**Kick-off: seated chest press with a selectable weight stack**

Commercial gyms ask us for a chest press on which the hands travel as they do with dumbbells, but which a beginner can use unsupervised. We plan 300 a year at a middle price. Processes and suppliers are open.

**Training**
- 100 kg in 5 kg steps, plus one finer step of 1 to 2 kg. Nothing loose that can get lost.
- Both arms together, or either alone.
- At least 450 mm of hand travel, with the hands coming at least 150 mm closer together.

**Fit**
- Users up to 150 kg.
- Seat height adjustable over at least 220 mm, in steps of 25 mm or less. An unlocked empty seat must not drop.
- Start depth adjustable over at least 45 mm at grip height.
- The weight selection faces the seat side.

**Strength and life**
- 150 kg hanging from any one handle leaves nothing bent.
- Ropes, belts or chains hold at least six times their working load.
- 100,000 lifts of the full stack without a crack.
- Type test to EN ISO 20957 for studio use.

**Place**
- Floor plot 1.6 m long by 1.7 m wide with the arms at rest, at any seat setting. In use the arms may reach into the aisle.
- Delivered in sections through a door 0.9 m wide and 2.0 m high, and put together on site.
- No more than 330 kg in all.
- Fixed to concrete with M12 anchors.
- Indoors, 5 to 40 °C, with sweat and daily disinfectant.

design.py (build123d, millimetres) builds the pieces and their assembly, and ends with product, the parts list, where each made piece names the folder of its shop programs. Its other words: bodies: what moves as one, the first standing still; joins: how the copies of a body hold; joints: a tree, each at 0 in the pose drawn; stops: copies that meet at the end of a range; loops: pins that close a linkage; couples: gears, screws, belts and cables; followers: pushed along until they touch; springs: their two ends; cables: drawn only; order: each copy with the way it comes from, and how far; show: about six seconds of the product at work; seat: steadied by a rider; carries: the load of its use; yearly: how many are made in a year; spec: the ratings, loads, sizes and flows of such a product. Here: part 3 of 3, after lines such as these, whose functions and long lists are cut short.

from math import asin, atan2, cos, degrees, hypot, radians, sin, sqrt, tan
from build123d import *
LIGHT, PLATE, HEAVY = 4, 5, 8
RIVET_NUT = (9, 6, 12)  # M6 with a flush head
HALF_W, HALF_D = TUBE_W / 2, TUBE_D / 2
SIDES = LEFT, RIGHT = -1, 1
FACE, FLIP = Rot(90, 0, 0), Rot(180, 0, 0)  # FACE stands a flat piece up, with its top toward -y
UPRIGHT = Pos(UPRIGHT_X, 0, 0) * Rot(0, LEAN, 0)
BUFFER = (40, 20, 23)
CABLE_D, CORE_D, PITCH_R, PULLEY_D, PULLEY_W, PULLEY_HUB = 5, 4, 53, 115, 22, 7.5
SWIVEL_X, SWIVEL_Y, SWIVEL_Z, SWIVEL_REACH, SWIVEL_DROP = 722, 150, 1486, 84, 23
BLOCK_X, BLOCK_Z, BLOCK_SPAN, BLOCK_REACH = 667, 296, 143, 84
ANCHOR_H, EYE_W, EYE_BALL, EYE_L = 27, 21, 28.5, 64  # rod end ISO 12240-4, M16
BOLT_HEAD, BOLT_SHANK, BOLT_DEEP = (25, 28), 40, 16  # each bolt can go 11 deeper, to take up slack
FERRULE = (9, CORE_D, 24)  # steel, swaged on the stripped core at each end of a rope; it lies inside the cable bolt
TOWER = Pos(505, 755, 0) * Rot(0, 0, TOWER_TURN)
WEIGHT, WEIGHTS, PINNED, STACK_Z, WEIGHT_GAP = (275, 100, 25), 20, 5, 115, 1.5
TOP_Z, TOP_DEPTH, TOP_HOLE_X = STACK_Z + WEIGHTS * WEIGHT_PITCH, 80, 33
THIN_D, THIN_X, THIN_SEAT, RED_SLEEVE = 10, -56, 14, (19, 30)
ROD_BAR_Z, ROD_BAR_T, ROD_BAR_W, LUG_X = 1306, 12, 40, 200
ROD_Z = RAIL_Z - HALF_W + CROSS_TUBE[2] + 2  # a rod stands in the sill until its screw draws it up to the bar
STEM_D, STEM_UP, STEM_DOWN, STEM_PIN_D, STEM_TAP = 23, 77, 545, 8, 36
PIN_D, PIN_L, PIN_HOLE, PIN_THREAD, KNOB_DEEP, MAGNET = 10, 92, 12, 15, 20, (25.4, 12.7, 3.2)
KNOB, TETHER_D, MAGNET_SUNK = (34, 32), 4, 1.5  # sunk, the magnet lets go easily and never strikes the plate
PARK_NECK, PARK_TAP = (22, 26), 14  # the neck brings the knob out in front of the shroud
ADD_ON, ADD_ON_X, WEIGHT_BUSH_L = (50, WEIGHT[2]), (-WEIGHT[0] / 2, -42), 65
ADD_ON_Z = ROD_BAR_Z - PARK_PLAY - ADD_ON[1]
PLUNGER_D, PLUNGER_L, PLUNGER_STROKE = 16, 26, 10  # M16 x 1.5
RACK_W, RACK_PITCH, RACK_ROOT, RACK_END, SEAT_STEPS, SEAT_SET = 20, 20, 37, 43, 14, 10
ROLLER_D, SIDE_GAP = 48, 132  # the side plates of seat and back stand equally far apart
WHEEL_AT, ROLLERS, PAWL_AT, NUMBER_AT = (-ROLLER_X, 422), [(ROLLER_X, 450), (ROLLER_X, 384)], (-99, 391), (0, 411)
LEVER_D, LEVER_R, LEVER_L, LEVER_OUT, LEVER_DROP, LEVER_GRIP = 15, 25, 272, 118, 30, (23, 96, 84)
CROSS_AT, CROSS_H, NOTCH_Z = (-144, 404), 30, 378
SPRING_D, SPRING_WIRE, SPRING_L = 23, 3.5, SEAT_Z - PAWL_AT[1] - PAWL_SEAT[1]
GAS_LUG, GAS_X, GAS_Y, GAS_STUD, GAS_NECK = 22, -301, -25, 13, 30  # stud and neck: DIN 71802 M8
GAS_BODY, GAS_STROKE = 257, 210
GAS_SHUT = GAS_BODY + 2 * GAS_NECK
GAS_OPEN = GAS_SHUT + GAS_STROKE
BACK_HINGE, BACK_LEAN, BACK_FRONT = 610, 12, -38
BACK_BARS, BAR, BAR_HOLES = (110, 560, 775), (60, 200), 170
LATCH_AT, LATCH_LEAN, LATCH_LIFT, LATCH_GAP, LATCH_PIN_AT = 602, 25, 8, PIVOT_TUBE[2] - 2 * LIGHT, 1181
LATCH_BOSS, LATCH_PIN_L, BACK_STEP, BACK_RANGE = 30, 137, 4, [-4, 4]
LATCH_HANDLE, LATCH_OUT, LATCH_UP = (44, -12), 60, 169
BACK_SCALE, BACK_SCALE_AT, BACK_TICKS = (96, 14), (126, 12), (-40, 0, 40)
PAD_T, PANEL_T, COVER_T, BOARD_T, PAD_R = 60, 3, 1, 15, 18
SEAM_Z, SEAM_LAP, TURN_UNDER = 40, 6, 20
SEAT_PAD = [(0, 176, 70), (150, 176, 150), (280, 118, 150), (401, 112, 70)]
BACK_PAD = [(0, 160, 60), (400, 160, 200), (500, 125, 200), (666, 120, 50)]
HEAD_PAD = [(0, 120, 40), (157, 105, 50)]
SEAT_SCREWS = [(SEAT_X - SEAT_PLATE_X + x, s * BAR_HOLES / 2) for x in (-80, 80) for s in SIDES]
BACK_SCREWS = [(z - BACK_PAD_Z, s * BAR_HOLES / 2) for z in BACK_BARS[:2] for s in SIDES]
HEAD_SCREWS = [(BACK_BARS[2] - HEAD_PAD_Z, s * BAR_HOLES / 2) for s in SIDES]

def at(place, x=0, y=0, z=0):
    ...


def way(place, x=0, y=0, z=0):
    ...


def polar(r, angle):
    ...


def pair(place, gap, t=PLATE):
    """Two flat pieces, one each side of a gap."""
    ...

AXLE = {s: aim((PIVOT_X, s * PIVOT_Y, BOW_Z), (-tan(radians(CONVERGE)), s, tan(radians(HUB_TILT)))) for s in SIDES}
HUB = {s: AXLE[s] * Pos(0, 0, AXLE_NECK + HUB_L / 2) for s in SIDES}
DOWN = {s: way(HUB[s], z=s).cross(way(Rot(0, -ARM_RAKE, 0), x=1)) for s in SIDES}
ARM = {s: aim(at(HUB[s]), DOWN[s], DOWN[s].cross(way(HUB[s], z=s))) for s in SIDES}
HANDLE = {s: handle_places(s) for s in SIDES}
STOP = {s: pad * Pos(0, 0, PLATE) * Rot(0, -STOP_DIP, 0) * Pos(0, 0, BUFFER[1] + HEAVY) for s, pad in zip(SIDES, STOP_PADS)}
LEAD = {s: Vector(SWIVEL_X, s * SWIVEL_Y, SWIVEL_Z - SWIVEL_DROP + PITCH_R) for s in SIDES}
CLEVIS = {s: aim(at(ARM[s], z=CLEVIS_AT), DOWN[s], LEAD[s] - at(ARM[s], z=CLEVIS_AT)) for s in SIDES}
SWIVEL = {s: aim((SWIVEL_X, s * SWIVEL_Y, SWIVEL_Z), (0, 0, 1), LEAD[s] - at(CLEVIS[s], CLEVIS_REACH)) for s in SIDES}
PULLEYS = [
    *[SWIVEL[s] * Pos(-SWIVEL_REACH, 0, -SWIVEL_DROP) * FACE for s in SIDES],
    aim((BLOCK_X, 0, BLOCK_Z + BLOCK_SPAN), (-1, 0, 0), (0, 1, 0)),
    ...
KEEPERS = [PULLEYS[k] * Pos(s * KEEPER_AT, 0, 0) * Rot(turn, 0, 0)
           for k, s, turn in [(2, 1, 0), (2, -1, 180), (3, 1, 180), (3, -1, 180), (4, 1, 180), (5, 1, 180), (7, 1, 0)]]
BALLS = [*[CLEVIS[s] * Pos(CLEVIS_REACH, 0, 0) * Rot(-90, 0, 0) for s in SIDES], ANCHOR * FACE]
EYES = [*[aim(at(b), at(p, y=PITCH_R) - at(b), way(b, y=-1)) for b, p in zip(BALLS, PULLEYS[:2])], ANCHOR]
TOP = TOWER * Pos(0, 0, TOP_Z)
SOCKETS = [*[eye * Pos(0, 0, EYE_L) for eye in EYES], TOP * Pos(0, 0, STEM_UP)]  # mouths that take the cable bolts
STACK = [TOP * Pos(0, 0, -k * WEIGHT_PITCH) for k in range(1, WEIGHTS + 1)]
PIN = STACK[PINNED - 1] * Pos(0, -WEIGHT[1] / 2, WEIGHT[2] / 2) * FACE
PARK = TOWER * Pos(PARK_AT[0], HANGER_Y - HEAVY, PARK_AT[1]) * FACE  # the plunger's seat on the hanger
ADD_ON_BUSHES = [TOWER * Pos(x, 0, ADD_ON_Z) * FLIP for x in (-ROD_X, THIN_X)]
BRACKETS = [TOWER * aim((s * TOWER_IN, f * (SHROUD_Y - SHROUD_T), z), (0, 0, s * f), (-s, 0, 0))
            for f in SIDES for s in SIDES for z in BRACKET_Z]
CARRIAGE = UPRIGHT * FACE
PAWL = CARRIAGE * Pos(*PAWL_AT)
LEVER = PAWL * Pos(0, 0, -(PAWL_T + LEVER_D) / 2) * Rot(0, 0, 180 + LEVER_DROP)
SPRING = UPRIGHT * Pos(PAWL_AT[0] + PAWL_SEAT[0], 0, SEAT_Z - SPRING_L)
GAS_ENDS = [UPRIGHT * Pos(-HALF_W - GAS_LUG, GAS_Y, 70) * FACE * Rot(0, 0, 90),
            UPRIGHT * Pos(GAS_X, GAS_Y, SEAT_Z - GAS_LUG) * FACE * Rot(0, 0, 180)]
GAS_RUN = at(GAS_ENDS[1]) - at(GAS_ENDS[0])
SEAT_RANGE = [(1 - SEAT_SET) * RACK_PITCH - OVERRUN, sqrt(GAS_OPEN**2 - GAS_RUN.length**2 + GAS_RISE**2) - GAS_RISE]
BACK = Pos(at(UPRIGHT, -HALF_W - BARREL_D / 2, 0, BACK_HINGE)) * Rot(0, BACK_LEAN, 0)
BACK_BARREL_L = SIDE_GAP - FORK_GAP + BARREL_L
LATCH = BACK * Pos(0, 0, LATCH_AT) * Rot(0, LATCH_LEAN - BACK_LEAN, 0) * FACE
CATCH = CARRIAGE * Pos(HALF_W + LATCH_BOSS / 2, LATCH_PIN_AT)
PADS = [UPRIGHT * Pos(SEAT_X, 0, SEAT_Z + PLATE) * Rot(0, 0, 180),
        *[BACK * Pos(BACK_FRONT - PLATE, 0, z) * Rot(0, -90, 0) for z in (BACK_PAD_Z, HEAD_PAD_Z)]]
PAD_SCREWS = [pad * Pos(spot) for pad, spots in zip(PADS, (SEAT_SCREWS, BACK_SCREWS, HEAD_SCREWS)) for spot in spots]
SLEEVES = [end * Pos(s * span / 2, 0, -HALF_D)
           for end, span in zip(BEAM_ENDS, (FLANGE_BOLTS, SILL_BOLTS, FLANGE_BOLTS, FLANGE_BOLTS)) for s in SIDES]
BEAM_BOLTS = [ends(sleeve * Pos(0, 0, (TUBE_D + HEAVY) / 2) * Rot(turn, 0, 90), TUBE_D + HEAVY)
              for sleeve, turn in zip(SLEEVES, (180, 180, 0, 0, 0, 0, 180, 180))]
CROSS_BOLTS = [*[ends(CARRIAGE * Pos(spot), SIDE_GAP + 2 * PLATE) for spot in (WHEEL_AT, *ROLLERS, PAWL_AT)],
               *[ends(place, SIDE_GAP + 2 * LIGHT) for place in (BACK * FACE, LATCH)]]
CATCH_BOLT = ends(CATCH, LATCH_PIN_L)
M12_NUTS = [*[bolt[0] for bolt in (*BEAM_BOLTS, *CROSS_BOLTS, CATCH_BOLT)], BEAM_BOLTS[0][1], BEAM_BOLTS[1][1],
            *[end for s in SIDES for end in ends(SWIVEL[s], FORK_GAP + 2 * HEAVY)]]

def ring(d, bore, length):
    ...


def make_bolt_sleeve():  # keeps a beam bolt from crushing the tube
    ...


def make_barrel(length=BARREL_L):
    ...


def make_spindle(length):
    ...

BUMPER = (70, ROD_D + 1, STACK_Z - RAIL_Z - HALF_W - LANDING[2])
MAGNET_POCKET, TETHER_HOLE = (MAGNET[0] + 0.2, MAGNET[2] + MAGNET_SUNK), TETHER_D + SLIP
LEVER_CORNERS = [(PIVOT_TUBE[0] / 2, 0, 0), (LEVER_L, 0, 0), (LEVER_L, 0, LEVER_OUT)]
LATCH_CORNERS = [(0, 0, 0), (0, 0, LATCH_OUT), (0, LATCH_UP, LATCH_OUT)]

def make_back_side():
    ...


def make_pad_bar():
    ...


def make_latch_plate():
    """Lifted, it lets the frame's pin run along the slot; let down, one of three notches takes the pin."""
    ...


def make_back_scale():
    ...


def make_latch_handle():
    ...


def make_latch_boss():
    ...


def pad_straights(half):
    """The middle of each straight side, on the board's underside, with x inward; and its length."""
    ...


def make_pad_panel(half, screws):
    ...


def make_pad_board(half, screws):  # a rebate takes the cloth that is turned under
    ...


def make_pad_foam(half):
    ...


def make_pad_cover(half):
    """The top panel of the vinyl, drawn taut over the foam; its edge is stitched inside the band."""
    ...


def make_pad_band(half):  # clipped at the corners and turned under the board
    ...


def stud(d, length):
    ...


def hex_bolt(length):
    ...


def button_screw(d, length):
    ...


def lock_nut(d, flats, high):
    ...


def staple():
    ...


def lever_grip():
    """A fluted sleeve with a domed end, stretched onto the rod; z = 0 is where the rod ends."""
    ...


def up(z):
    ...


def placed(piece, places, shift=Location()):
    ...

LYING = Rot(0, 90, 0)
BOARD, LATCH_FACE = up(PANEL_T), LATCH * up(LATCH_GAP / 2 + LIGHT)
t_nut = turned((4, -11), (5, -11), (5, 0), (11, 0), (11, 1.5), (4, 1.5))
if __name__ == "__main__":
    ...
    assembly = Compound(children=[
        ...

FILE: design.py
        BACK * FACE * make_barrel(BACK_BARREL_L),  # Back barrel-1
        *placed(make_back_side(), pair(BACK * FACE, SIDE_GAP, LIGHT)),  # Back side
        *placed(make_pad_bar(), [BACK * Pos(BACK_FRONT - PLATE, 0, z) * LYING for z in BACK_BARS]),  # Pad bar
        *placed(make_latch_plate(), pair(LATCH, LATCH_GAP, LIGHT)),  # Latch plate
        LATCH_FACE * Pos(LATCH_HANDLE) * make_latch_handle(),  # Latch handle-1
        *placed(lever_grip(), [LEVER * Pos(LEVER_CORNERS[2]),
                               LATCH_FACE * Pos(LATCH_HANDLE) * Pos(LATCH_CORNERS[2]) * Rot(-90, 0, 0)]),  # Lever grip

        LATCH_FACE * Pos(BACK_SCALE_AT) * make_back_scale(),  # Back scale-1

        CATCH * up(-HALF_D) * make_latch_boss(),  # Latch boss-1
        CATCH * up(-LATCH_PIN_L / 2) * make_spindle(LATCH_PIN_L),  # Latch pin-1
        PADS[0] * make_pad_panel(SEAT_PAD, SEAT_SCREWS),  # Seat panel-1
        PADS[0] * BOARD * make_pad_board(SEAT_PAD, SEAT_SCREWS),  # Seat board-1
        PADS[0] * make_pad_foam(SEAT_PAD),  # Seat foam-1
        PADS[0] * make_pad_cover(SEAT_PAD),  # Seat cover-1
        PADS[0] * make_pad_band(SEAT_PAD),  # Seat band-1
        PADS[1] * make_pad_panel(BACK_PAD, BACK_SCREWS),  # Back panel-1
        PADS[1] * BOARD * make_pad_board(BACK_PAD, BACK_SCREWS),  # Back board-1
        PADS[1] * make_pad_foam(BACK_PAD),  # Back foam-1
        PADS[1] * make_pad_cover(BACK_PAD),  # Back cover-1
        PADS[1] * make_pad_band(BACK_PAD),  # Back band-1
        PADS[2] * make_pad_panel(HEAD_PAD, HEAD_SCREWS),  # Head panel-1
        PADS[2] * BOARD * make_pad_board(HEAD_PAD, HEAD_SCREWS),  # Head board-1
        PADS[2] * make_pad_foam(HEAD_PAD),  # Head foam-1
        PADS[2] * make_pad_cover(HEAD_PAD),  # Head cover-1
        PADS[2] * make_pad_band(HEAD_PAD),  # Head band-1
        *placed(staple(), [pad * side for pad, half in zip(PADS, (SEAT_PAD, BACK_PAD, HEAD_PAD)) for side, _ in pad_straights(half)],
                Pos(TURN_UNDER / 2, 0, COVER_T / 4)),  # Staple
        *placed(t_nut, PAD_SCREWS, BOARD * up(BOARD_T)),  # T nut
        *placed(button_screw(8, 25), PAD_SCREWS, FLIP * up(PLATE)),  # Pad screw

        *placed(make_bolt_sleeve(), SLEEVES),  # Bolt sleeve
        *placed(stud(12, 170), [bolt[1] for bolt in BEAM_BOLTS[:2]], up(21)),  # Beam stud
        *placed(hex_bolt(150), [bolt[1] for bolt in BEAM_BOLTS[2:]]),  # Beam bolt
        *placed(hex_bolt(160), [*[bolt[1] for bolt in CROSS_BOLTS], CATCH_BOLT[1] * up(2.5)]),  # Cross bolt
        *placed(ring(24, 13, 2.5), [*M12_NUTS, CATCH_BOLT[1]]),  # Washer M12
        *placed(lock_nut(12, 18, 10.8), M12_NUTS, up(2.5)),  # Nut M12
    ])


# ---------------------------------------------------------------- product
def c(name, *numbers):
    """Names of copies of a piece."""
    return [f"{name}-{n}" for n in numbers or [1]]


def two(name, n):
    """The n-th pair of copies."""
    return c(name, 2 * n - 1, 2 * n)


def made(material, finish, *names, **more):
    return {name: {"folder": name.lower().replace(" ", "_"), "material": material, "finish": finish, **more} for name in names}


def thread(male, d, pitch, start, end):
    return [{"male": male, "d": d, "pitch": pitch, "from": [0, 0, start], "to": [0, 0, end]}]


def join(how, piece, *others):
    return [[piece, other, how] for other in others]


def put(direction, *copies, travel=200):
    return {"put": list(copies), "from": list(direction), "travel": travel}


def group(name, first, *steps):
    return {"group": name, "steps": [{"put": [first] if isinstance(first, str) else first}, *steps]}


def joint(name, kind, on, place, axis, span=None, **more):
    return {"name": name, "type": kind, "on": on, "moves": name, "at": at(place), "axis": axis, **({"range": span} if span else {}), **more}


def wrap(k, start, end):
    """The cable's way round pulley k, from one angle to another."""
    sense, steps = 1 if end > start else -1, round(abs(end - start) / 30)
    angles = [start + (end - start) * i / steps for i in range(steps + 1)]
    return [[CARRIERS[k], at(PULLEYS[k], *polar(PITCH_R, a)), way(PULLEYS[k], *polar(sense, a + 90))] for a in angles]


def rope_end(k, sense):
    """The rope's way through ferrule and cable bolt k, outward or inward."""
    body = ["left rod end", "right rod end", "frame", "stack"][k]
    return [[body, at(SOCKETS[k], z=z - BOLT_DEEP), way(SOCKETS[k], z=sense)] for z in (FERRULE[2] / 2, BOLT_SHANK + BOLT_HEAD[1])[::sense]]


def eye_run(angle):
    """The rope from the right arm's eye to its swivel, with the arm swung so far."""
    return LEAD[RIGHT] - at(HUB[RIGHT] * Rot(0, 0, angle) * HUB[RIGHT].inverse() * BALLS[1])


def press(angle):
    """Both arms swung so far, and the turn that the ropes give each pulley."""
    turn = degrees((eye_run(angle).length - eye_run(0).length) / PITCH_R)
    return {"left arm": angle, "right arm": angle, **{f"pulley {n}": k * turn for n, k in enumerate((1, 1, 0, 1, 2, -2, -2, -2), 1)}}


def axle_parts(n):
    return [f"Pulley inner ring-{n}", *two("Pulley spacer", n), f"Pulley stud-{n}", *two("Washer M10", n), *two("Dome nut M10", n)]


def m12(n):
    return [f"Washer M12-{n}", f"Nut M12-{n}"]


def pad_parts(name, _, screws, staples):
    layers = [f"{name} {layer}-1" for layer in ("panel", "board", "foam", "cover", "band")]
    return [*layers, *c("Staple", *staples), *c("T nut", *screws), *c("Pad screw", *screws)]


def one_by_one(direction, *copies, travel=200):
    return [put(direction, copy, travel=travel) for copy in copies]


def from_both_ends(place, first, second):
    return [put(way(place, z=1), first), put(way(place, z=-1), second)]


def tighten(n):
    return one_by_one(way(M12_NUTS[n - 1], z=1), *m12(n), travel=30)


def cross_bolt(n):
    return [put(FAR, f"Cross bolt-{n}"), *tighten(n + 8)]


def fit_pulley(n, entry):
    place = PULLEYS[n - 1]
    washers, nuts = two("Washer M10", n), two("Dome nut M10", n)
    return [group(f"pulley {n}", f"Pulley-{n}", put(way(place, z=1), f"Pulley outer ring-{n}", f"Pulley inner ring-{n}"),
                  *from_both_ends(place, *two("Pulley spacer", n))),
            put(way(place, *entry), f"@pulley {n}", travel=130),
            *one_by_one(-INTO if n == 6 else way(place, z=-1), washers[1], nuts[1], travel=40),
            *one_by_one(way(place, z=1), f"Pulley stud-{n}", washers[0], nuts[0], travel=60)]


def fit_roller(n):
    near, far = zip(two("Roller outer ring", n), two("Roller inner ring", n))
    return [group(f"roller {n}", f"Roller-{n}", put(FAR, *far), put(NEAR, f"Short sleeve-{n}"), put(NEAR, *near),
                  *from_both_ends(CARRIAGE, *two("Roller spacer", n))),
            put(way(UPRIGHT, 1), f"@roller {n}"), *cross_bolt(n + 1)]


def fit_wheel(n, out):
    return [group(f"wheel {n}", f"Front wheel-{n}", put(-Vector(out), f"Roller outer ring-{n + 4}", f"Roller inner ring-{n + 4}")),
            put(out, f"@wheel {n}"), group(f"shoe {n}", f"Shoe-{n}", put(out, f"Wheel spacer-{n + 1}"))]


def over_rods(z, *copies, out=(0, 1, 0)):
    """Brought in over the tops of the rods, and let down them until its underside is at z."""
    return {"put": list(copies), "path": [(0, 0, ROD_BAR_Z + 2 - z), way(TOWER, *out) * 300]}


def fit_keeper(n, entry=1):
    place = KEEPERS[n - 1]
    return [put(way(place, entry), f"Keeper-{n}", travel=30), put(way(place, z=-1), f"Keeper screw-{n}", travel=45),
            put(way(place, z=1), f"Dome nut M6-{n}", travel=10)]


def fit_cable_bolt(n):
    place = SOCKETS[n - 1]
    return [group(f"cable bolt {n}", f"Cable bolt-{n}", put(way(place, z=-1), f"Jam nut-{n}", f"Ferrule-{n}"),
                  *from_both_ends(place * FACE, *two("Rope screw", n))),
            put(way(place, z=1), f"@cable bolt {n}", travel=30)]


def fit_rod_end(n, bolt, spacers=()):
    out = way(BALLS[n - 1], z=1)
    return [group(f"rod end {n}", [f"Rod end-{n}", f"Rod end ball-{n}"], put(out, f"Eye sleeve-{n}"), *spacers, *fit_cable_bolt(n)),
            put(way(EYES[n - 1], z=1), f"@rod end {n}", travel=60), put(-out, bolt), *one_by_one(out, f"Washer M10-{n + 16}", f"Nut M10-{n}")]


def fit_pad(name, place, screws, staples):
    out = way(place, z=1)
    return [group(f"{name} vinyl", f"{name} band-1", put(out, f"{name} cover-1")),
            group(f"{name} pad", f"{name} board-1", put(out, *c("T nut", *screws)), *one_by_one(out, f"{name} foam-1", f"@{name} vinyl"),
                  put(-out, *c("Staple", *staples)), put(-out, f"{name} panel-1")),
            put(out, f"@{name} pad", travel=60), put(-out, *c("Pad screw", *screws), travel=40)]


def fit_arm(s, n, hand):
    out, back, hanging, side = way(HUB[s], z=1), way(ARM[s], 1), *[way(place, z=1) for place in HANDLE[s]]
    rings = [[f"Hub outer ring-{k}", f"Hub inner ring-{k}"] for k in (2 * n - 1, 2 * n)]
    grips = [step for k, place in zip((2 * n - 1, 2 * n), HANDLE[s])
             for step in (*one_by_one(way(place, z=1), f"Grip-{k}", f"End cap-{k}"), put(way(place, 1), f"End cap screw-{k}"))]
    return [
        group(f"{hand} arm", f"{hand.title()} arm-1", put(-DOWN[s], f"Hub-{n}"), put(way(CLEVIS[s], -1), f"Clevis-{n}"), put(back, f"Stop pad-{n}"),
              group(f"{hand} handle", f"Hanging handle-{n}", put(-hanging, f"Collar-{2 * n - 1}")), put(hanging, f"@{hand} handle"),
              *one_by_one(side, f"Side handle-{n}", f"Collar-{2 * n}"),
              put(-out, *rings[1]), put(out, f"Hub spacer-{n}"), put(out, *rings[0]), *grips),
        put(-back, f"Buffer-{n}"), *one_by_one(out, f"@{hand} arm", f"Hub cap-{n}", f"Hub screw-{n}"),
        group(f"{hand} swivel", f"Swivel barrel-{n}", put(way(SWIVEL[s], -1), *two("Swivel cheek", n)),
              *from_both_ends(SWIVEL[s], *two("Hinge bush", n)), put(ABOVE, f"Short sleeve-{n + 2}"), *fit_pulley(n, (-1, 0))),
        put((0, s, 0), f"@{hand} swivel"), put(ABOVE, f"Swivel pin-{n}"), *tighten(16 + 2 * n), *tighten(17 + 2 * n),
        *fit_rod_end(n, f"Clevis bolt-{n}", from_both_ends(BALLS[n - 1], *two("Eye spacer", n))),
    ]


STEEL, BLACK, DARK, ZINC = "mild steel S235", "#2b2a2c paint", "#1c1c1e plastic", "zinc steel"
ABOVE, BELOW, NEAR, FAR, AHEAD = (0, 0, 1), (0, 0, -1), (0, -1, 0), (0, 1, 0), (-1, 0, 0)
ACROSS, INTO, RISE = way(TOWER, 1), way(TOWER, y=1), way(UPRIGHT, z=1)
HANDS = [(LEFT, 1, "left"), (RIGHT, 2, "right")]
CARRIERS = ["left swivel", "right swivel", "block", "block", "frame", "frame", "frame", "frame"]
PAD_LIST = [("Seat", PADS[0], (1, 2, 3, 4), range(1, 9)), ("Back", PADS[1], (5, 6, 7, 8), range(9, 17)), ("Head", PADS[2], (9, 10), range(17, 21))]
LIFTED = range(1, PINNED + 1)
HEADROOM = ADD_ON_Z - WEIGHT_BUSH_L - TOP_Z - WEIGHT[2] - RED_SLEEVE[1]
PULL = HEADROOM / 2  # rope that each arm draws; the stack rises by the sum of both
SWING = next(k / 10 for k in range(900) if eye_run(k / 10).length - eye_run(0).length >= PULL)
BLOCK_RATIO = PULL / 2 / SWING  # mm of lift for a degree of either arm
RUNS = eye_run(0).normalized(), eye_run(SWING).normalized()
SWIVEL_TURN = degrees(atan2(RUNS[1].Y, RUNS[1].X) - atan2(RUNS[0].Y, RUNS[0].X))
EYE_TURN = SWING + degrees(asin(RUNS[1].Z) - asin(RUNS[0].Z))
PRESS = 40  # degrees of a usual press: 520 mm at the side handles
STOP_CORNER = PAWL_AT[0] - CROSS_AT[0] - PLATE / 2, PAWL_AT[1] - CROSS_AT[1] + CROSS_H / 2
LEVER_LIFT = LEVER_DROP - degrees(atan2(STOP_CORNER[1], STOP_CORNER[0]) + asin(LEVER_D / 2 / hypot(*STOP_CORNER)))
GAS = f"gas spring 22/10, stroke {GAS_STROKE}, 180 N open and 240 N shut, with DIN 71802 M8 ball joints"
PLUNGER = f"indexing plunger M16 x 1.5, pin {PIN_D}, stroke {PLUNGER_STROKE}, sprung 10 to 25 N, with M8 stud"

product = {
    "name": "Seated chest press with weight stack",
    "yearly": 300,
    "pieces": {
        **made(STEEL, BLACK, "Base rail", "Upright", "Bow", "Tie", "Brace", "Foot plate", "Pivot carrier", "Left stop tube", "Right stop tube",
               "Stop disc", "Lower beam", "Upper beam", "Flange", "Sill flange", "Wide flange", "Left arm", "Right arm", "Hub", "Clevis", "Stop pad",
               "Hanging handle", "Side handle", "Collar", "Fork stub", "Swivel fork", "Swivel barrel", "Swivel cheek", "Block cheek",
               "Pulley cheek", "Guard cheek", "Guard flange", "Keeper", "Anchor lug", "Front post", "Pulley post", "Sill", "Head tube",
               "Pulley stub", "Weight plate", "Top plate", "Park plate", "Add on weight", "Hanger", "Rod bar", "Carriage side", "Cross plate",
               "Seat plate", "Pivot tube", "Spring peg", "Gas lug", "Back barrel", "Pad bar", "Latch boss", "Bolt sleeve", "Track sleeve",
               "Seat stop", "Tower foot", "Landing plate", "Rod lug", "Slot rail", "Track cap", "Pawl tube"),
        **made("steel DC01", "#222123 paint", "Front shroud", "Rear shroud", "Shroud bracket"),
        **made("structural steel S355", BLACK, "Axle", "Pawl", "Seat lever", "Back side", "Latch plate", "Latch handle"),
        **made("structural steel S355", ZINC, "Rack", "Short sleeve", "Long sleeve", "Roller spacer", "Wheel spacer", "Latch pin"),
        **made(STEEL, ZINC, "Hub spacer"),
        **made("free-cutting steel 11SMnPb30", ZINC, "Pulley spacer", "Eye sleeve", "Eye spacer"),
        **made("free-cutting steel 11SMnPb30", ZINC, "Cable bolt", threads=thread(True, 16, 2, 0, BOLT_SHANK - 3)),
        **made("steel C45", ZINC, "Swivel pin"),
        **made("steel C45", ZINC, "Stem", threads=thread(False, 16, 2, STEM_UP, STEM_UP - STEM_TAP)),

        **made("steel C45", ZINC, "Selector pin", threads=thread(True, 10, 1.5, PIN_THREAD, 1)),
        **made("steel C45", "chrome", "Guide rod", "Thin rod"),
        **made("aluminium 6061-T6", "aluminium", "Hub cap", "End cap"),
        **made("aluminium 6061-T6", "aluminium", "Pin knob", threads=thread(False, 10, 1.5, MAGNET_POCKET[1], KNOB_DEEP - 2.5)),
        **made("aluminium 6061-T6", "aluminium", "Park knob"),
        **made("aluminium 5052-H32", "aluminium", "Seat scale", "Back scale"),
        **made("aluminium 6063-T6", "black anodised", "Track"),
        **made("acetal (POM)", DARK, "Hinge bush", "Guide bush", "Weight bush", "Roller", "Front wheel", "Shoe"),
        **made("TPU", "#c0281e plastic", "Red sleeve"),
        **made("HDPE", DARK, "Plate bush"),
        **made("ABS", "#2b2a2c plastic", "Top cap", "Placard", "Seat panel", "Back panel", "Head panel"),
        **made("rubber", "black rubber", "Grip", "Bumper"),
        **made("plywood", "plywood", "Seat board", "Back board", "Head board"),
        **made("foam", "grey foam", "Seat foam", "Back foam", "Head foam"),
        **made("foam", "black foam", "Placard tape"),  # double-sided acrylic foam tape
        **made("fabric", "#48474a plastic", "Seat cover", "Back cover", "Head cover",
               "Seat band", "Back band", "Head band"),  # vinyl on a knitted backing
        **{name: {"bought": size, "finish": ZINC} for name, size in {  # bolts and studs 8.8 or better
            "Hub screw": "ISO10642 M10x35", "Anchor bolt": "ISO7380 M10x45", "Pulley stud": "ROD M10x65", "Washer M10": "ISO7089 M10",
            "Dome nut M10": "DIN1587 M10", "Keeper screw": "ISO7380 M6x45", "Dome nut M6": "DIN1587 M6", "Clevis bolt": "ISO7380 M10x70",
            "Nut M10": "ISO7040 M10", "Jam nut": "ISO4035 M16", "Rod screw": "ISO7380 M8x25", "Thin rod screw": "ISO7380 M5x25",
            "Rack screw": "ISO7380 M8x90", "Nut M8": "ISO7040 M8", "Pad screw": "ISO7380 M8x25", "Beam stud": "ROD M12x170",
            "Beam bolt": "ISO4017 M12x150", "Washer M12": "ISO7089 M12", "Nut M12": "ISO7040 M12"}.items()},
        "Cross bolt": {"bought": "hexagon bolt ISO 4014 M12 x 160, 8.8, with a plain shank", "material": "steel", "finish": ZINC,
                       "threads": thread(True, 12, 1.75, -124, -160)},
        "Cover screw": {"bought": "ISO7380 M6x16"},
        "Bush screw": {"bought": "ISO4026 M6x16"},
        "Rope screw": {"bought": "nylon-tipped set screw M10 x 10", "material": "steel", "finish": "blackened steel",
                       "threads": thread(True, 10, 1.5, 0, -10)},
        "End cap screw": {"bought": "ISO4026 M5x6"},
        "Rivet nut": {"bought": "knurled rivet nut M6 with flush head", "material": "steel", "finish": ZINC,
                      "threads": thread(False, 6, 1, RIVET_NUT[2], 0)},
        "Cap washer": {"bought": "mudguard washer 6.4 x 25 x 1.5", "material": "steel", "finish": "blackened steel"},
        "Ferrule": {"bought": "swaged steel stop 9 x 24 for 4 mm rope, holding 9 kN", "material": "steel", "finish": ZINC},
        "Pulley": {"bought": "gym pulley 115 x 22 for 5 mm rope, sold with its bearing fitted", "material": "PA6-GF30", "finish": DARK, "grams": 90},
        "Pulley inner ring": {"bought": "BEARING 6200", "finish": ZINC},
        "Pulley outer ring": {"bought": "BEARING 6200", "finish": ZINC},
        "Hub inner ring": {"bought": "ball bearing 6006-2RS", "material": "bearing steel", "finish": ZINC, "grams": 40},
        "Hub outer ring": {"bought": "ball bearing 6006-2RS", "material": "bearing steel", "finish": ZINC, "grams": 80},
        "Roller inner ring": {"bought": "ball bearing 6301-2RS", "material": "bearing steel", "finish": ZINC, "grams": 17},
        "Roller outer ring": {"bought": "ball bearing 6301-2RS", "material": "bearing steel", "finish": ZINC, "grams": 43},
        "Buffer": {"bought": "rubber buffer 40 x 20, 70 Shore A, with M8 stud", "material": "rubber", "finish": "black rubber",
                   "threads": thread(True, 8, 1.25, 0, BUFFER[2])},
        "Rod end": {"bought": "rod end ISO 12240-4 M16", "material": "steel", "finish": ZINC, "threads": thread(False, 16, 2, EYE_L, EYE_L - 28)},
        "Rod end ball": {"bought": "rod end ISO 12240-4 M16", "material": "steel", "finish": "chrome"},
        "Tube plug": {"bought": "ribbed tube plug 120 x 50", "material": "HDPE", "finish": DARK},
        "Stem pin": {"bought": "spring pin ISO 8752 8 x 70", "material": "spring steel", "finish": "blackened steel"},
        "Plunger body": {"bought": PLUNGER, "material": "steel", "finish": ZINC, "threads": thread(True, PLUNGER_D, 1.5, 0, -HEAVY)},
        "Plunger pin": {"bought": PLUNGER, "material": "hardened steel", "finish": ZINC,
                        "threads": thread(True, 8, 1.25, PLUNGER_L, PLUNGER_L + PARK_TAP - 2)},
        "Lever grip": {"bought": "fluted push-on grip 23 x 96 for 15 mm rod", "material": "rubber", "finish": "black rubber"},
        "Staple": {"bought": "upholstery staple 12.8 x 10", "material": "steel", "finish": ZINC},
        "Magnet": {"bought": "ring magnet 25.4 x 12.7 x 3.2", "material": "neodymium", "finish": "nickel", "grams": 9},
        "T nut": {"bought": "pronged T-nut M8", "material": "steel", "finish": ZINC, "threads": thread(False, 8, 1.25, 1.5, -11)},
        "Ball stud": {"bought": GAS, "material": "steel", "finish": ZINC, "threads": thread(True, 8, 1.25, -GAS_STUD, -GAS_STUD - 16.5)},
        "Gas rod": {"bought": GAS, "material": "steel", "finish": "chrome"},
        "Gas cylinder": {"bought": GAS, "material": "steel", "finish": BLACK},
        **made("spring steel", "blackened steel", "Pawl spring"),
    },

    "bodies": {
        "frame": ["Base rail-1"],
        **{f"{hand} arm": [f"{hand.title()} arm-1", f"Washer M10-{n + 16}",
                           *[f"{name}-{n}" for name in ("Hub", "Clevis", "Stop pad", "Hanging handle", "Side handle", "Rod end ball",
                                                        "Eye sleeve", "Clevis bolt", "Nut M10")],
                           *[copy for name in ("Hub outer ring", "Collar", "Grip", "End cap", "End cap screw", "Eye spacer") for copy in two(name, n)]]
           for _, n, hand in HANDS},
        **{f"{hand} rod end": [f"Rod end-{n}", f"Cable bolt-{n}", f"Ferrule-{n}", f"Jam nut-{n}", *two("Rope screw", n)] for _, n, hand in HANDS},
        **{f"{hand} swivel": [f"Swivel barrel-{n}", *two("Swivel cheek", n), *two("Hinge bush", n), *axle_parts(n)] for _, n, hand in HANDS},
        "block": [*[copy for name in ("Block cheek", "Keeper", "Keeper screw", "Dome nut M6") for copy in c(name, 1, 2, 3, 4)],
                  *axle_parts(3), *axle_parts(4)],
        **{f"pulley {n}": [f"Pulley-{n}", f"Pulley outer ring-{n}"] for n in range(1, 9)},
        "stack": ["Top plate-1", "Stem-1", "Stem pin-1", "Red sleeve-1", *two("Guide bush", 1), *two("Bush screw", 1),
                  "Cable bolt-4", "Ferrule-4", "Jam nut-4", *two("Rope screw", 4),
                  *c("Weight plate", *LIFTED), *[bush for n in LIFTED for bush in two("Plate bush", n)]],
        "selector pin": ["Selector pin-1", "Pin knob-1", "Magnet-1"],
        "add-on weight": ["Add on weight-1", "Hanger-1", "Weight bush-1", "Guide bush-3", "Bush screw-3", "Plunger body-1"],
        "parking pin": ["Plunger pin-1", "Park knob-1"],
        "seat": [*two("Carriage side", 1), "Cross plate-1", "Seat plate-1", "Spring peg-1", "Pawl spring-1", "Gas lug-2", "Ball stud-2", "Nut M8-4",
                 *c("Roller inner ring", *range(1, 7)), *c("Roller spacer", 1, 2, 3, 4), *two("Short sleeve", 1), "Long sleeve-1",
                 *c("Wheel spacer", 1, 2, 3), *two("Shoe", 1), *c("Cross bolt", 1, 2, 3, 4), *m12(9), *m12(10), *m12(11), *m12(12),
                 *pad_parts(*PAD_LIST[0])],
        **{f"roller {n}": [f"Roller-{n}", *two("Roller outer ring", n)] for n in (1, 2)},
        **{f"wheel {n}": [f"Front wheel-{n}", f"Roller outer ring-{n + 4}"] for n in (1, 2)},
        "seat lever": ["Pawl tube-1", "Pawl-1", "Seat lever-1", "Lever grip-1"],
        "gas rod": ["Gas rod-1"],
        "gas cylinder": ["Gas cylinder-1"],
        "back": [*two("Back side", 1), *c("Pad bar", 1, 2, 3), "Long sleeve-2", "Long sleeve-3", *c("Cross bolt", 5, 6), *m12(13), *m12(14),
                 *pad_parts(*PAD_LIST[1]), *pad_parts(*PAD_LIST[2])],
        "latch": ["Pivot tube-1", *two("Latch plate", 1), "Latch handle-1", "Lever grip-2", "Back scale-1"],
    },
    # Dome nuts, set screws, buffers, both knobs, the plunger and the hub, rod and pad screws get thread locker; it is not listed
    "joins": [  # MIG welds, ground flush at the bolt sleeves; the front shroud's brackets and rails are spot welded
        *join("weld", "Upright-1", "Base rail-1", "Tie-1", "Bow-1", "Brace-1", "Foot plate-1", "Back barrel-1", "Latch boss-1", "Gas lug-1",
              "Seat stop-1", *two("Track sleeve", 1)),
        *join("weld", "Bow-1", "Base rail-1", "Tie-1", "Brace-1", "Foot plate-2", "Pivot carrier-1", "Left stop tube-1", "Right stop tube-1"),
        *[weld for n, tube in enumerate(("Base rail-1", "Sill-1", "Pulley post-1", "Bow-1"), 1)
          for weld in join("weld", tube, *two("Bolt sleeve", n))],
        *join("weld", "Pivot carrier-1", *two("Axle", 1)),
        *join("weld", "Base rail-1", *two("Anchor lug", 1), *two("Pulley cheek", 1)),
        *join("weld", "Lower beam-1", "Flange-1", "Sill flange-1"),
        *join("weld", "Upper beam-1", "Flange-2", "Wide flange-1"),
        *join("weld", "Front post-1", "Sill-1", "Head tube-1", "Rod lug-1", "Foot plate-3"),
        *join("weld", "Pulley post-1", "Sill-1", "Head tube-1", "Rod lug-2", "Tower foot-1", "Pulley stub-1"),
        *join("weld", "Sill-1", "Landing plate-1"),
        *join("weld", "Pulley stub-1", *two("Pulley cheek", 2)),
        *join("weld", "Head tube-1", *two("Pulley cheek", 3)),
        *join("weld", "Rod bar-1", "Park plate-1"),
        *join("weld", "Add on weight-1", "Hanger-1"), ["Weight bush-1", "Add on weight-1", "press"],
        *join("weld", "Guard flange-1", *two("Guard cheek", 1)),
        *join("weld", "Front shroud-1", *c("Shroud bracket", 1, 2, 3, 4), *two("Slot rail", 1)),
        *[weld for cheek in two("Block cheek", 1) for weld in join("weld", cheek, *two("Block cheek", 2))],
        *join("weld", "Cross plate-1", *two("Carriage side", 1)),
        *join("weld", "Seat plate-1", *two("Carriage side", 1), "Spring peg-1", "Gas lug-2"),
        *join("weld", "Pawl-1", "Pawl tube-1", "Seat lever-1"),
        *[weld for side in two("Back side", 1) for weld in join("weld", side, *c("Pad bar", 1, 2, 3))],
        *join("weld", "Pivot tube-1", *two("Latch plate", 1)),
        *join("weld", "Latch handle-1", "Latch plate-1"),
        *[one for _, n, hand in HANDS for one in (
            *join("weld", f"{hand.title()} arm-1", f"Hub-{n}", f"Clevis-{n}", f"Stop pad-{n}", f"Collar-{2 * n - 1}", f"Side handle-{n}"),
            *join("weld", f"Hanging handle-{n}", f"Collar-{2 * n - 1}"), *join("weld", f"Side handle-{n}", f"Collar-{2 * n}"),
            *join("weld", f"Stop disc-{n}", f"{hand.title()} stop tube-1"), *join("weld", f"Fork stub-{n}", "Tie-1", f"Swivel fork-{n}"),
            *join("weld", f"Swivel barrel-{n}", *two("Swivel cheek", n)), *join("press", f"Swivel barrel-{n}", *two("Hinge bush", n)),
            *join("press", f"Hub-{n}", *two("Hub outer ring", n)),
            *join("press", f"Grip-{2 * n - 1}", f"Hanging handle-{n}"), *join("press", f"Grip-{2 * n}", f"Side handle-{n}"))],
        *[[f"Pulley outer ring-{n}", f"Pulley-{n}", "press"] for n in range(1, 9)],
        *[one for n in (1, 2) for one in join("press", f"Roller-{n}", *two("Roller outer ring", n))],
        *[[f"Front wheel-{n}", f"Roller outer ring-{n + 4}", "press"] for n in (1, 2)],
        *[one for n in (1, 2) for one in join("press", f"Shoe-{n}", f"Wheel spacer-{n + 1}", "Long sleeve-1")],
        *[[bush, f"Weight plate-{n}", "rests"] for n in range(1, WEIGHTS + 1) for bush in two("Plate bush", n)],
        *[one for n in range(1, WEIGHTS + 1) if n != PINNED  # that one rises on the selector pin
          for one in join("rests", f"Weight plate-{n}", *(two("Bumper", 1) if n == WEIGHTS else two("Plate bush", n + 1)))],
        *join("rests", "Top plate-1", *two("Plate bush", 1)), ["Red sleeve-1", "Top plate-1", "rests"],
        *join("crimp", "Front post-1", *c("Rivet nut", 1, 2, 5, 6)), *join("crimp", "Pulley post-1", *c("Rivet nut", 3, 4, 7, 8, 15, 16, 17, 18)),
        *[[f"Shroud bracket-{n}", f"Rivet nut-{n + 4}", "crimp"] for n in (5, 6, 7, 8)], *join("crimp", "Head tube-1", *two("Rivet nut", 7)),
        *join("press", "Stem pin-1", "Top plate-1", "Stem-1"),
        *join("press", "Back barrel-1", *two("Hinge bush", 3)),
        ["Tube plug-1", "Pulley stub-1", "press"], ["Lever grip-1", "Seat lever-1", "press"], ["Lever grip-2", "Latch handle-1", "press"],
        ["Magnet-1", "Pin knob-1", "glue"],
        *join("glue", "Placard tape-1", "Front shroud-1", "Placard-1"),
        # Both scales are stuck on with double-sided tape
        ["Seat scale-1", "Upright-1", "glue"], ["Back scale-1", "Latch plate-1", "glue"],
        *[one for name, _, screws, _ in PAD_LIST for one in (  # the T-nuts hold by their prongs
            *join("press", f"{name} board-1", *c("T nut", *screws)), *join("glue", f"{name} board-1", f"{name} foam-1"),
            *join("sew", f"{name} band-1", f"{name} cover-1"))],
    ],
    "joints": [
        *[one for s, n, hand in HANDS for one in (
            # An arm has no forward stop; its range is the swing, past any user's reach, at which both together run the stack to its top
            joint(f"{hand} arm", "hinge", "frame", HUB[s], way(HUB[s], z=s), [0, SWING], holds_by="hand"),
            # A ball joint and a free swivel; each has the range through which the taut rope leads it
            joint(f"{hand} rod end", "hinge", f"{hand} arm", BALLS[n - 1], way(HUB[s], z=-s), [0, EYE_TURN]),
            joint(f"{hand} swivel", "hinge", "frame", SWIVEL[s], (0, 0, s), [0, SWIVEL_TURN]))],
        joint("stack", "slide", "frame", TOP, ABOVE, [0, HEADROOM]),
        # The block hangs in two falls of the arm rope, one each side of this point
        joint("block", "cord", "frame", Pos(BLOCK_X, 0, SWIVEL_Z - SWIVEL_DROP), BELOW, [-PULL, 0]),
        *[joint(f"pulley {k + 1}", "hinge", CARRIERS[k], place, way(place, z=1)) for k, place in enumerate(PULLEYS)],
        # Both pins also turn freely in their holes
        joint("selector pin", "slide", "stack", PIN, -INTO, [0, PIN_L], comes_out=True, holds_by=["Magnet-1", f"Weight plate-{PINNED}"]),
        joint("parking pin", "slide", "add-on weight", PARK, -INTO, [0, PLUNGER_STROKE], holds_by=["Plunger body-1", "Plunger pin-1"]),
        joint("add-on weight", "slide", "frame", ADD_ON_BUSHES[1], BELOW, [0, HEADROOM],
              after={"parking pin": PLUNGER_STROKE}, holds_by=["Plunger pin-1", "Park plate-1"]),
        joint("seat", "slide", "frame", CARRIAGE * Pos(NUMBER_AT), RISE, SEAT_RANGE, holds_by=["Pawl-1", "Rack-1"]),
        *[joint(f"roller {k + 1}", "hinge", "seat", CARRIAGE * Pos(spot), NEAR) for k, spot in enumerate(ROLLERS)],
        *[joint(f"wheel {n}", "hinge", "seat", CARRIAGE * Pos(WHEEL_AT), NEAR) for n in (1, 2)],
        joint("seat lever", "hinge", "seat", PAWL, FAR, [0, LEVER_LIFT]),
        joint("gas rod", "hinge", "frame", GAS_ENDS[0], FAR, [-20, 6]),  # a ball joint
        joint("gas cylinder", "slide", "gas rod", GAS_ENDS[1], GAS_RUN.normalized(), [GAS_SHUT - GAS_RUN.length, GAS_OPEN - GAS_RUN.length]),
        joint("back", "hinge", "frame", BACK, FAR, BACK_RANGE, after={"latch": LATCH_LIFT}, holds_by=["Latch plate-1", "Latch pin-1"]),
        joint("latch", "hinge", "back", LATCH, NEAR, [0, LATCH_LIFT], holds_by="hand"),
    ],
    "stops": [
        *[{"joint": f"{hand} arm", "at": 0, "between": [f"Stop pad-{n}", f"Buffer-{n}"]} for _, n, hand in HANDS],
        {"joint": "stack", "at": 0, "between": [f"Weight plate-{PINNED}", f"Plate bush-{2 * PINNED + 1}"]},
        # The sleeve lifts the add-on weight 2 mm more, up to the rod bar
        {"joint": "stack", "at": HEADROOM, "between": ["Red sleeve-1", "Weight bush-1"]},
        {"joint": "selector pin", "at": 0, "between": ["Pin knob-1", f"Weight plate-{PINNED}"]},
        {"joint": "parking pin", "at": 0, "between": ["Park knob-1", "Plunger body-1"]},
        {"joint": "parking pin", "at": PLUNGER_STROKE, "between": ["Plunger pin-1", "Plunger body-1"]},
        {"joint": "add-on weight", "at": HEADROOM, "between": ["Weight bush-1", "Red sleeve-1"]},
        {"joint": "seat", "at": SEAT_RANGE[0], "between": ["Carriage side-2", "Seat stop-1"]},
        {"joint": "seat", "at": SEAT_RANGE[1], "between": ["Gas cylinder-1", "Gas rod-1"]},
        {"joint": "seat lever", "at": 0, "between": ["Pawl-1", "Rack-1"]},
        {"joint": "seat lever", "at": LEVER_LIFT, "between": ["Seat lever-1", "Cross plate-1"]},
        *[{"joint": name, "at": end, "between": ["Latch plate-1", "Latch pin-1"]}
          for name, span in (("back", BACK_RANGE), ("latch", (0, LATCH_LIFT))) for end in span],
    ],
    "loops": [{"between": ["gas cylinder", "seat"], "at": at(GAS_ENDS[1]), "axis": FAR, "type": "ball"}],
    # The arms are independent: each pulls its own end of the arm rope, which lifts the block by half of that pull, and the two lifts add up.
    "couples": [
        {"follows": "block", "drive": "left arm", "ratio": -BLOCK_RATIO, "cable": True},
        {"follows": "stack", "drive": "block", "ratio": -2, "cable": True},
        {"follows": "block", "drive": "right arm", "ratio": -BLOCK_RATIO, "cable": True},
        *[{"follows": f"{hand} {name}", "drive": f"{hand} arm", "ratio": turn / SWING, "cable": True}
          for _, _, hand in HANDS for name, turn in (("rod end", EYE_TURN), ("swivel", SWIVEL_TURN))],
        *[{"follows": f"{body} {n}", "drive": "seat", "between": [f"{piece}-{n}", track], "friction": True}
          for body, piece, track in (("wheel", "Front wheel", "Track-1"), ("roller", "Roller", "Track-2")) for n in (1, 2)],
    ],
    # The sprung pawl locks under a sitter, and holds the empty seat against the gas spring until the lever lifts it
    "followers": [{"joint": "seat lever", "between": ["Pawl-1", "Rack-1"], "toward": -1}],
    "springs": [{"copy": "Pawl spring-1", "from": ["seat lever", at(SPRING)], "to": ["seat", at(SPRING, z=SPRING_L)]}],
    "cables": [  # 7 x 19 steel rope, 4 coated to 5 in nylon
        {"d": CABLE_D, "finish": "black plastic", "through": [["left arm", at(EYES[0], z=16), way(EYES[0], z=1)], *rope_end(0, 1),
                                                             *wrap(0, 90, 0), *wrap(2, 180, 0), *wrap(1, 0, 90),
                                                             *rope_end(1, -1), ["right arm", at(EYES[1], z=16), way(EYES[1], z=-1)]]},
        {"d": CABLE_D, "finish": "black plastic", "through": [*rope_end(2, 1), *wrap(3, 180, 0), *wrap(4, 0, -90), *wrap(5, -90, 0),
                                                             *wrap(6, 0, 74), *wrap(7, -106, 0), *rope_end(3, -1)]},
        # The pin's tether, looped round the stem and crimped inside the knob, is a coiled cord that stretches to the last plate
        {"d": TETHER_D, "finish": "black rubber", "through": [
            ["stack", at(TOP, 0, -STEM_D / 2, WEIGHT[2] + 4), -INTO], ["stack", at(TOP, 0, -60, 10), BELOW],
            ["stack", at(PIN, -32, 4, KNOB[1] + 10), BELOW], ["selector pin", at(PIN, -14, -10, KNOB[1] + 16), ACROSS],
            ["selector pin", at(PIN, z=KNOB[1]), INTO], ["selector pin", at(PIN, z=KNOB_DEEP), INTO]]},
    ],
    # Cut edges are deburred and weldments coated before anything is fitted to them
    # Each rope is swaged in its two cable bolts and proof-loaded on the bench, and laid in before its pulleys go in
    "order": [
        group("tower", "Sill-1", put(ABOVE, "Landing plate-1"), put(-ACROSS, "Front post-1"),
              *one_by_one(ACROSS, "Head tube-1", "Pulley post-1", "Pulley stub-1"), put(BELOW, "Foot plate-3", "Tower foot-1"),
              put(-INTO, *c("Pulley cheek", 3, 4, 5, 6)), put(-INTO, *two("Rod lug", 1), *c("Bolt sleeve", 3, 4, 5, 6)),
              put(ACROSS, "Tube plug-1", *c("Rivet nut", 1, 2, 5, 6, 15, 16, 17, 18)), put(-ACROSS, *c("Rivet nut", 3, 4, 7, 8)),
              put(ABOVE, *two("Rivet nut", 7))),
        {"put": ["@tower"]},
        group("lower beam", "Lower beam-1", put(NEAR, "Flange-1"), put(INTO, "Sill flange-1")), put(-INTO, "@lower beam"),
        put(INTO, *two("Beam bolt", 1)), *tighten(3), *tighten(4),
        {"put": [*two("Guide rod", 1), "Thin rod-1"], "path": [(0, 0, STACK_Z - BUMPER[2] + 2 - ROD_Z), INTO * 300]},
        over_rods(STACK_Z - BUMPER[2], *two("Bumper", 1)),
        *[step for n in range(WEIGHTS, 0, -1) for step in (group(f"weight {n}", f"Weight plate-{n}", put(ABOVE, *two("Plate bush", n))),
                                                           over_rods(at(STACK[n - 1]).Z, f"@weight {n}"))],
        group("top plate", "Top plate-1", put(ABOVE, *two("Guide bush", 1)), put(BELOW, "Stem-1"), put(-INTO, "Stem pin-1"),
              put(ACROSS, "Bush screw-1"), put(-ACROSS, "Bush screw-2")),
        {"put": ["@top plate"], "path": [(0, 0, ROD_BAR_Z + 2 - TOP_Z), ACROSS * -25, INTO * 300]}, *fit_cable_bolt(4),

        over_rods(TOP_Z + WEIGHT[2], "Red sleeve-1"),
        group("add-on weight", "Add on weight-1", put(-INTO, "Hanger-1"), put(BELOW, "Weight bush-1", "Guide bush-3"), put(-ACROSS, "Bush screw-3")),
        over_rods(ADD_ON_Z - WEIGHT_BUSH_L, "@add-on weight", out=(0, -1, 0)),
        group("rod bar", "Rod bar-1", put(-INTO, "Park plate-1")), put(INTO, "@rod bar"),
        put(ABOVE, *c("Rod screw", 1, 2, 3, 4), "Thin rod screw-1", travel=30),
        *fit_pulley(8, (-1, 0)), *fit_keeper(7), *fit_pulley(6, (-1, 0)), *fit_keeper(6),
        group("guard", "Guard flange-1", put(ACROSS, *two("Guard cheek", 1)), *fit_pulley(7, (1, 0))),
        put(ACROSS, "@guard"), put(ACROSS, *c("Cover screw", 15, 16, 17, 18)),
        group("front shroud", "Front shroud-1", put(INTO, *c("Shroud bracket", 1, 2, 3, 4), *two("Slot rail", 1)),
              *one_by_one(-INTO, "Placard tape-1", "Placard-1")),
        {"put": ["@front shroud"], "path": [INTO * -33, (0, 0, 80), INTO * -200]},
        *[step for n in (5, 6, 7, 8) for step in (group(f"bracket {n}", f"Shroud bracket-{n}", put(INTO, f"Rivet nut-{n + 4}")),
                                                  put(INTO, f"@bracket {n}"))],
        *[{"put": [f"Cover screw-{k + 1}"], "path": [way(place, 1) * 60, INTO * 200]} for k, place in enumerate(BRACKETS)],
        group("pin", "Pin knob-1", *one_by_one(INTO, "Magnet-1", "Selector pin-1")), put(-INTO, "@pin"),
        put(-INTO, "Plunger body-1", "Plunger pin-1"), put(-INTO, "Park knob-1"),
        group("upper beam", "Upper beam-1", put(NEAR, "Wide flange-1"), put(INTO, "Flange-2")), put(-INTO, "@upper beam"),
        put(INTO, *two("Beam bolt", 2)), *tighten(5), *tighten(6),

        group("main frame", "Bow-1", put(AHEAD, "Base rail-1", "Tie-1"), *one_by_one(AHEAD, "Upright-1", "Brace-1", "Pivot carrier-1"),
              put(BELOW, *two("Foot plate", 1)), put(way(UPRIGHT, -1), "Back barrel-1", "Gas lug-1", *two("Track sleeve", 1)), put(FAR, "Seat stop-1"),
              put(NEAR, "Latch boss-1", *c("Bolt sleeve", 1, 2, 7, 8)), put(ABOVE, *two("Anchor lug", 1), *two("Pulley cheek", 1)),
              *[step for s, n, hand in HANDS for step in (
                  put(way(AXLE[s], z=1), f"Axle-{n}"), *one_by_one((0, s, 0), f"{hand.title()} stop tube-1", f"Fork stub-{n}", f"Swivel fork-{n}"),
                  put(way(STOP[s], z=-1), f"Stop disc-{n}"))]),
        put(NEAR, "@main frame"), put(NEAR, *two("Beam stud", 1)), put(FAR, *two("Beam bolt", 3)),
        *[step for n in (16, 17, 1, 2, 7, 8) for step in tighten(n)],
        *fit_pulley(5, (0, 1)), *fit_keeper(5), *fit_rod_end(3, "Anchor bolt-1"),
        *[step for side in HANDS for step in fit_arm(*side)],
        group("block", two("Block cheek", 2), put(ABOVE, *two("Block cheek", 1)), *fit_pulley(3, (0, -1)), *fit_pulley(4, (0, -1)),
              *[step for n in (1, 2, 3, 4) for step in fit_keeper(n, 1 if n % 2 else -1)]),
        put(NEAR, "@block"),
        put(INTO, "Rear shroud-1"), put(INTO, *c("Cover screw", 9, 10, 11, 12)),
        put(ABOVE, "Top cap-1"), put(ABOVE, *two("Cap washer", 1)), put(ABOVE, *two("Cover screw", 7)),

        *one_by_one(way(UPRIGHT, -1), "Track-1", *two("Track cap", 1), "Rack-1"),
        *[{"put": copies, "path": [way(UPRIGHT, 1) * 20, (0, -200, 0)]} for copies in (["Track-2"], two("Track cap", 2))],
        put(way(UPRIGHT, -1), *two("Rack screw", 1)), put(way(UPRIGHT, 1), *two("Nut M8", 1), travel=30), put(NEAR, "Seat scale-1"),
        group("carriage", "Cross plate-1", *from_both_ends(CARRIAGE, *two("Carriage side", 1)),
              group("seat plate", "Seat plate-1", put(-RISE, "Spring peg-1", "Gas lug-2")), put(RISE, "@seat plate"), put(-RISE, "Pawl spring-1"),
              group("seat lever", "Pawl tube-1", put(NEAR, "Pawl-1"), put(FAR, "Seat lever-1"), put(NEAR, "Lever grip-1", "Long sleeve-1")),
              group("front wheels", "Wheel spacer-1", *fit_wheel(1, NEAR), *fit_wheel(2, FAR), put(-RISE, "@seat lever"),
                    *from_both_ends(CARRIAGE, "@shoe 1", "@shoe 2")),
              put(-RISE, "@front wheels"), *cross_bolt(4), *cross_bolt(1), *fit_pad(*PAD_LIST[0])),
        put(way(UPRIGHT, -1), "@carriage"), *fit_roller(1), *fit_roller(2),
        {"put": ["Gas rod-1", "Gas cylinder-1", *two("Ball stud", 1)], "path": [(0, -20, 0), -RISE * 60 + way(UPRIGHT, -1) * 10, (0, -200, 0)]},
        put(FAR, *two("Nut M8", 2), travel=30), *from_both_ends(BACK * FACE, *two("Hinge bush", 3)), put(NEAR, "Long sleeve-3"),

        group("latch", "Pivot tube-1", *from_both_ends(LATCH, *two("Latch plate", 1)),
              put(NEAR, "Latch handle-1"), put(way(LATCH, y=1), "Lever grip-2"), put(FAR, "Long sleeve-2")),
        put(AHEAD, "@latch"), put(NEAR, "Latch pin-1", "Back scale-1"), put(FAR, "Washer M12-22"), *cross_bolt(7),
        group("back", two("Back side", 1), put(way(BACK, -1), *c("Pad bar", 1, 2, 3)), *fit_pad(*PAD_LIST[1]), *fit_pad(*PAD_LIST[2])),
        put(way(BACK, -1), "@back"), *cross_bolt(5), *cross_bolt(6),
    ],
    "show": [
        {"move": press(PRESS), "seconds": 1.4},
        {"move": press(0), "seconds": 1.3},
        *[{"move": move, "seconds": seconds}
          for catch, lift, setting, to in (("seat lever", LEVER_LIFT, "seat", -7 * RACK_PITCH), ("latch", LATCH_LIFT, "back", -BACK_STEP),
                                           ("parking pin", PLUNGER_STROKE, "add-on weight", HEADROOM))
          for move, seconds in (({catch: lift}, 0.2), ({setting: to}, 0.8), ({catch: 0}, 0.2))],
    ],
    "carries": [{"on": ["Seat board-1"], "newtons": 1500}],  # a 150 kg user, through cover and foam
    "spec": {
        "size": [1420, 1630, 1830],
        "grams": 297000,
        "work": [{"drive": "left arm", "by": "arm", "out": "stack", "travel": 175}],  # either arm alone; 350 with both
        "loads": [{"on": "Back board-1", "newtons": 820, "way": [1, 0, 0]},  # with the whole stack pinned, at the hardest point of the press
                  *[{"on": grip, "newtons": 410, "way": AHEAD} for grip in c("Grip", 2, 4)]],
    },
}
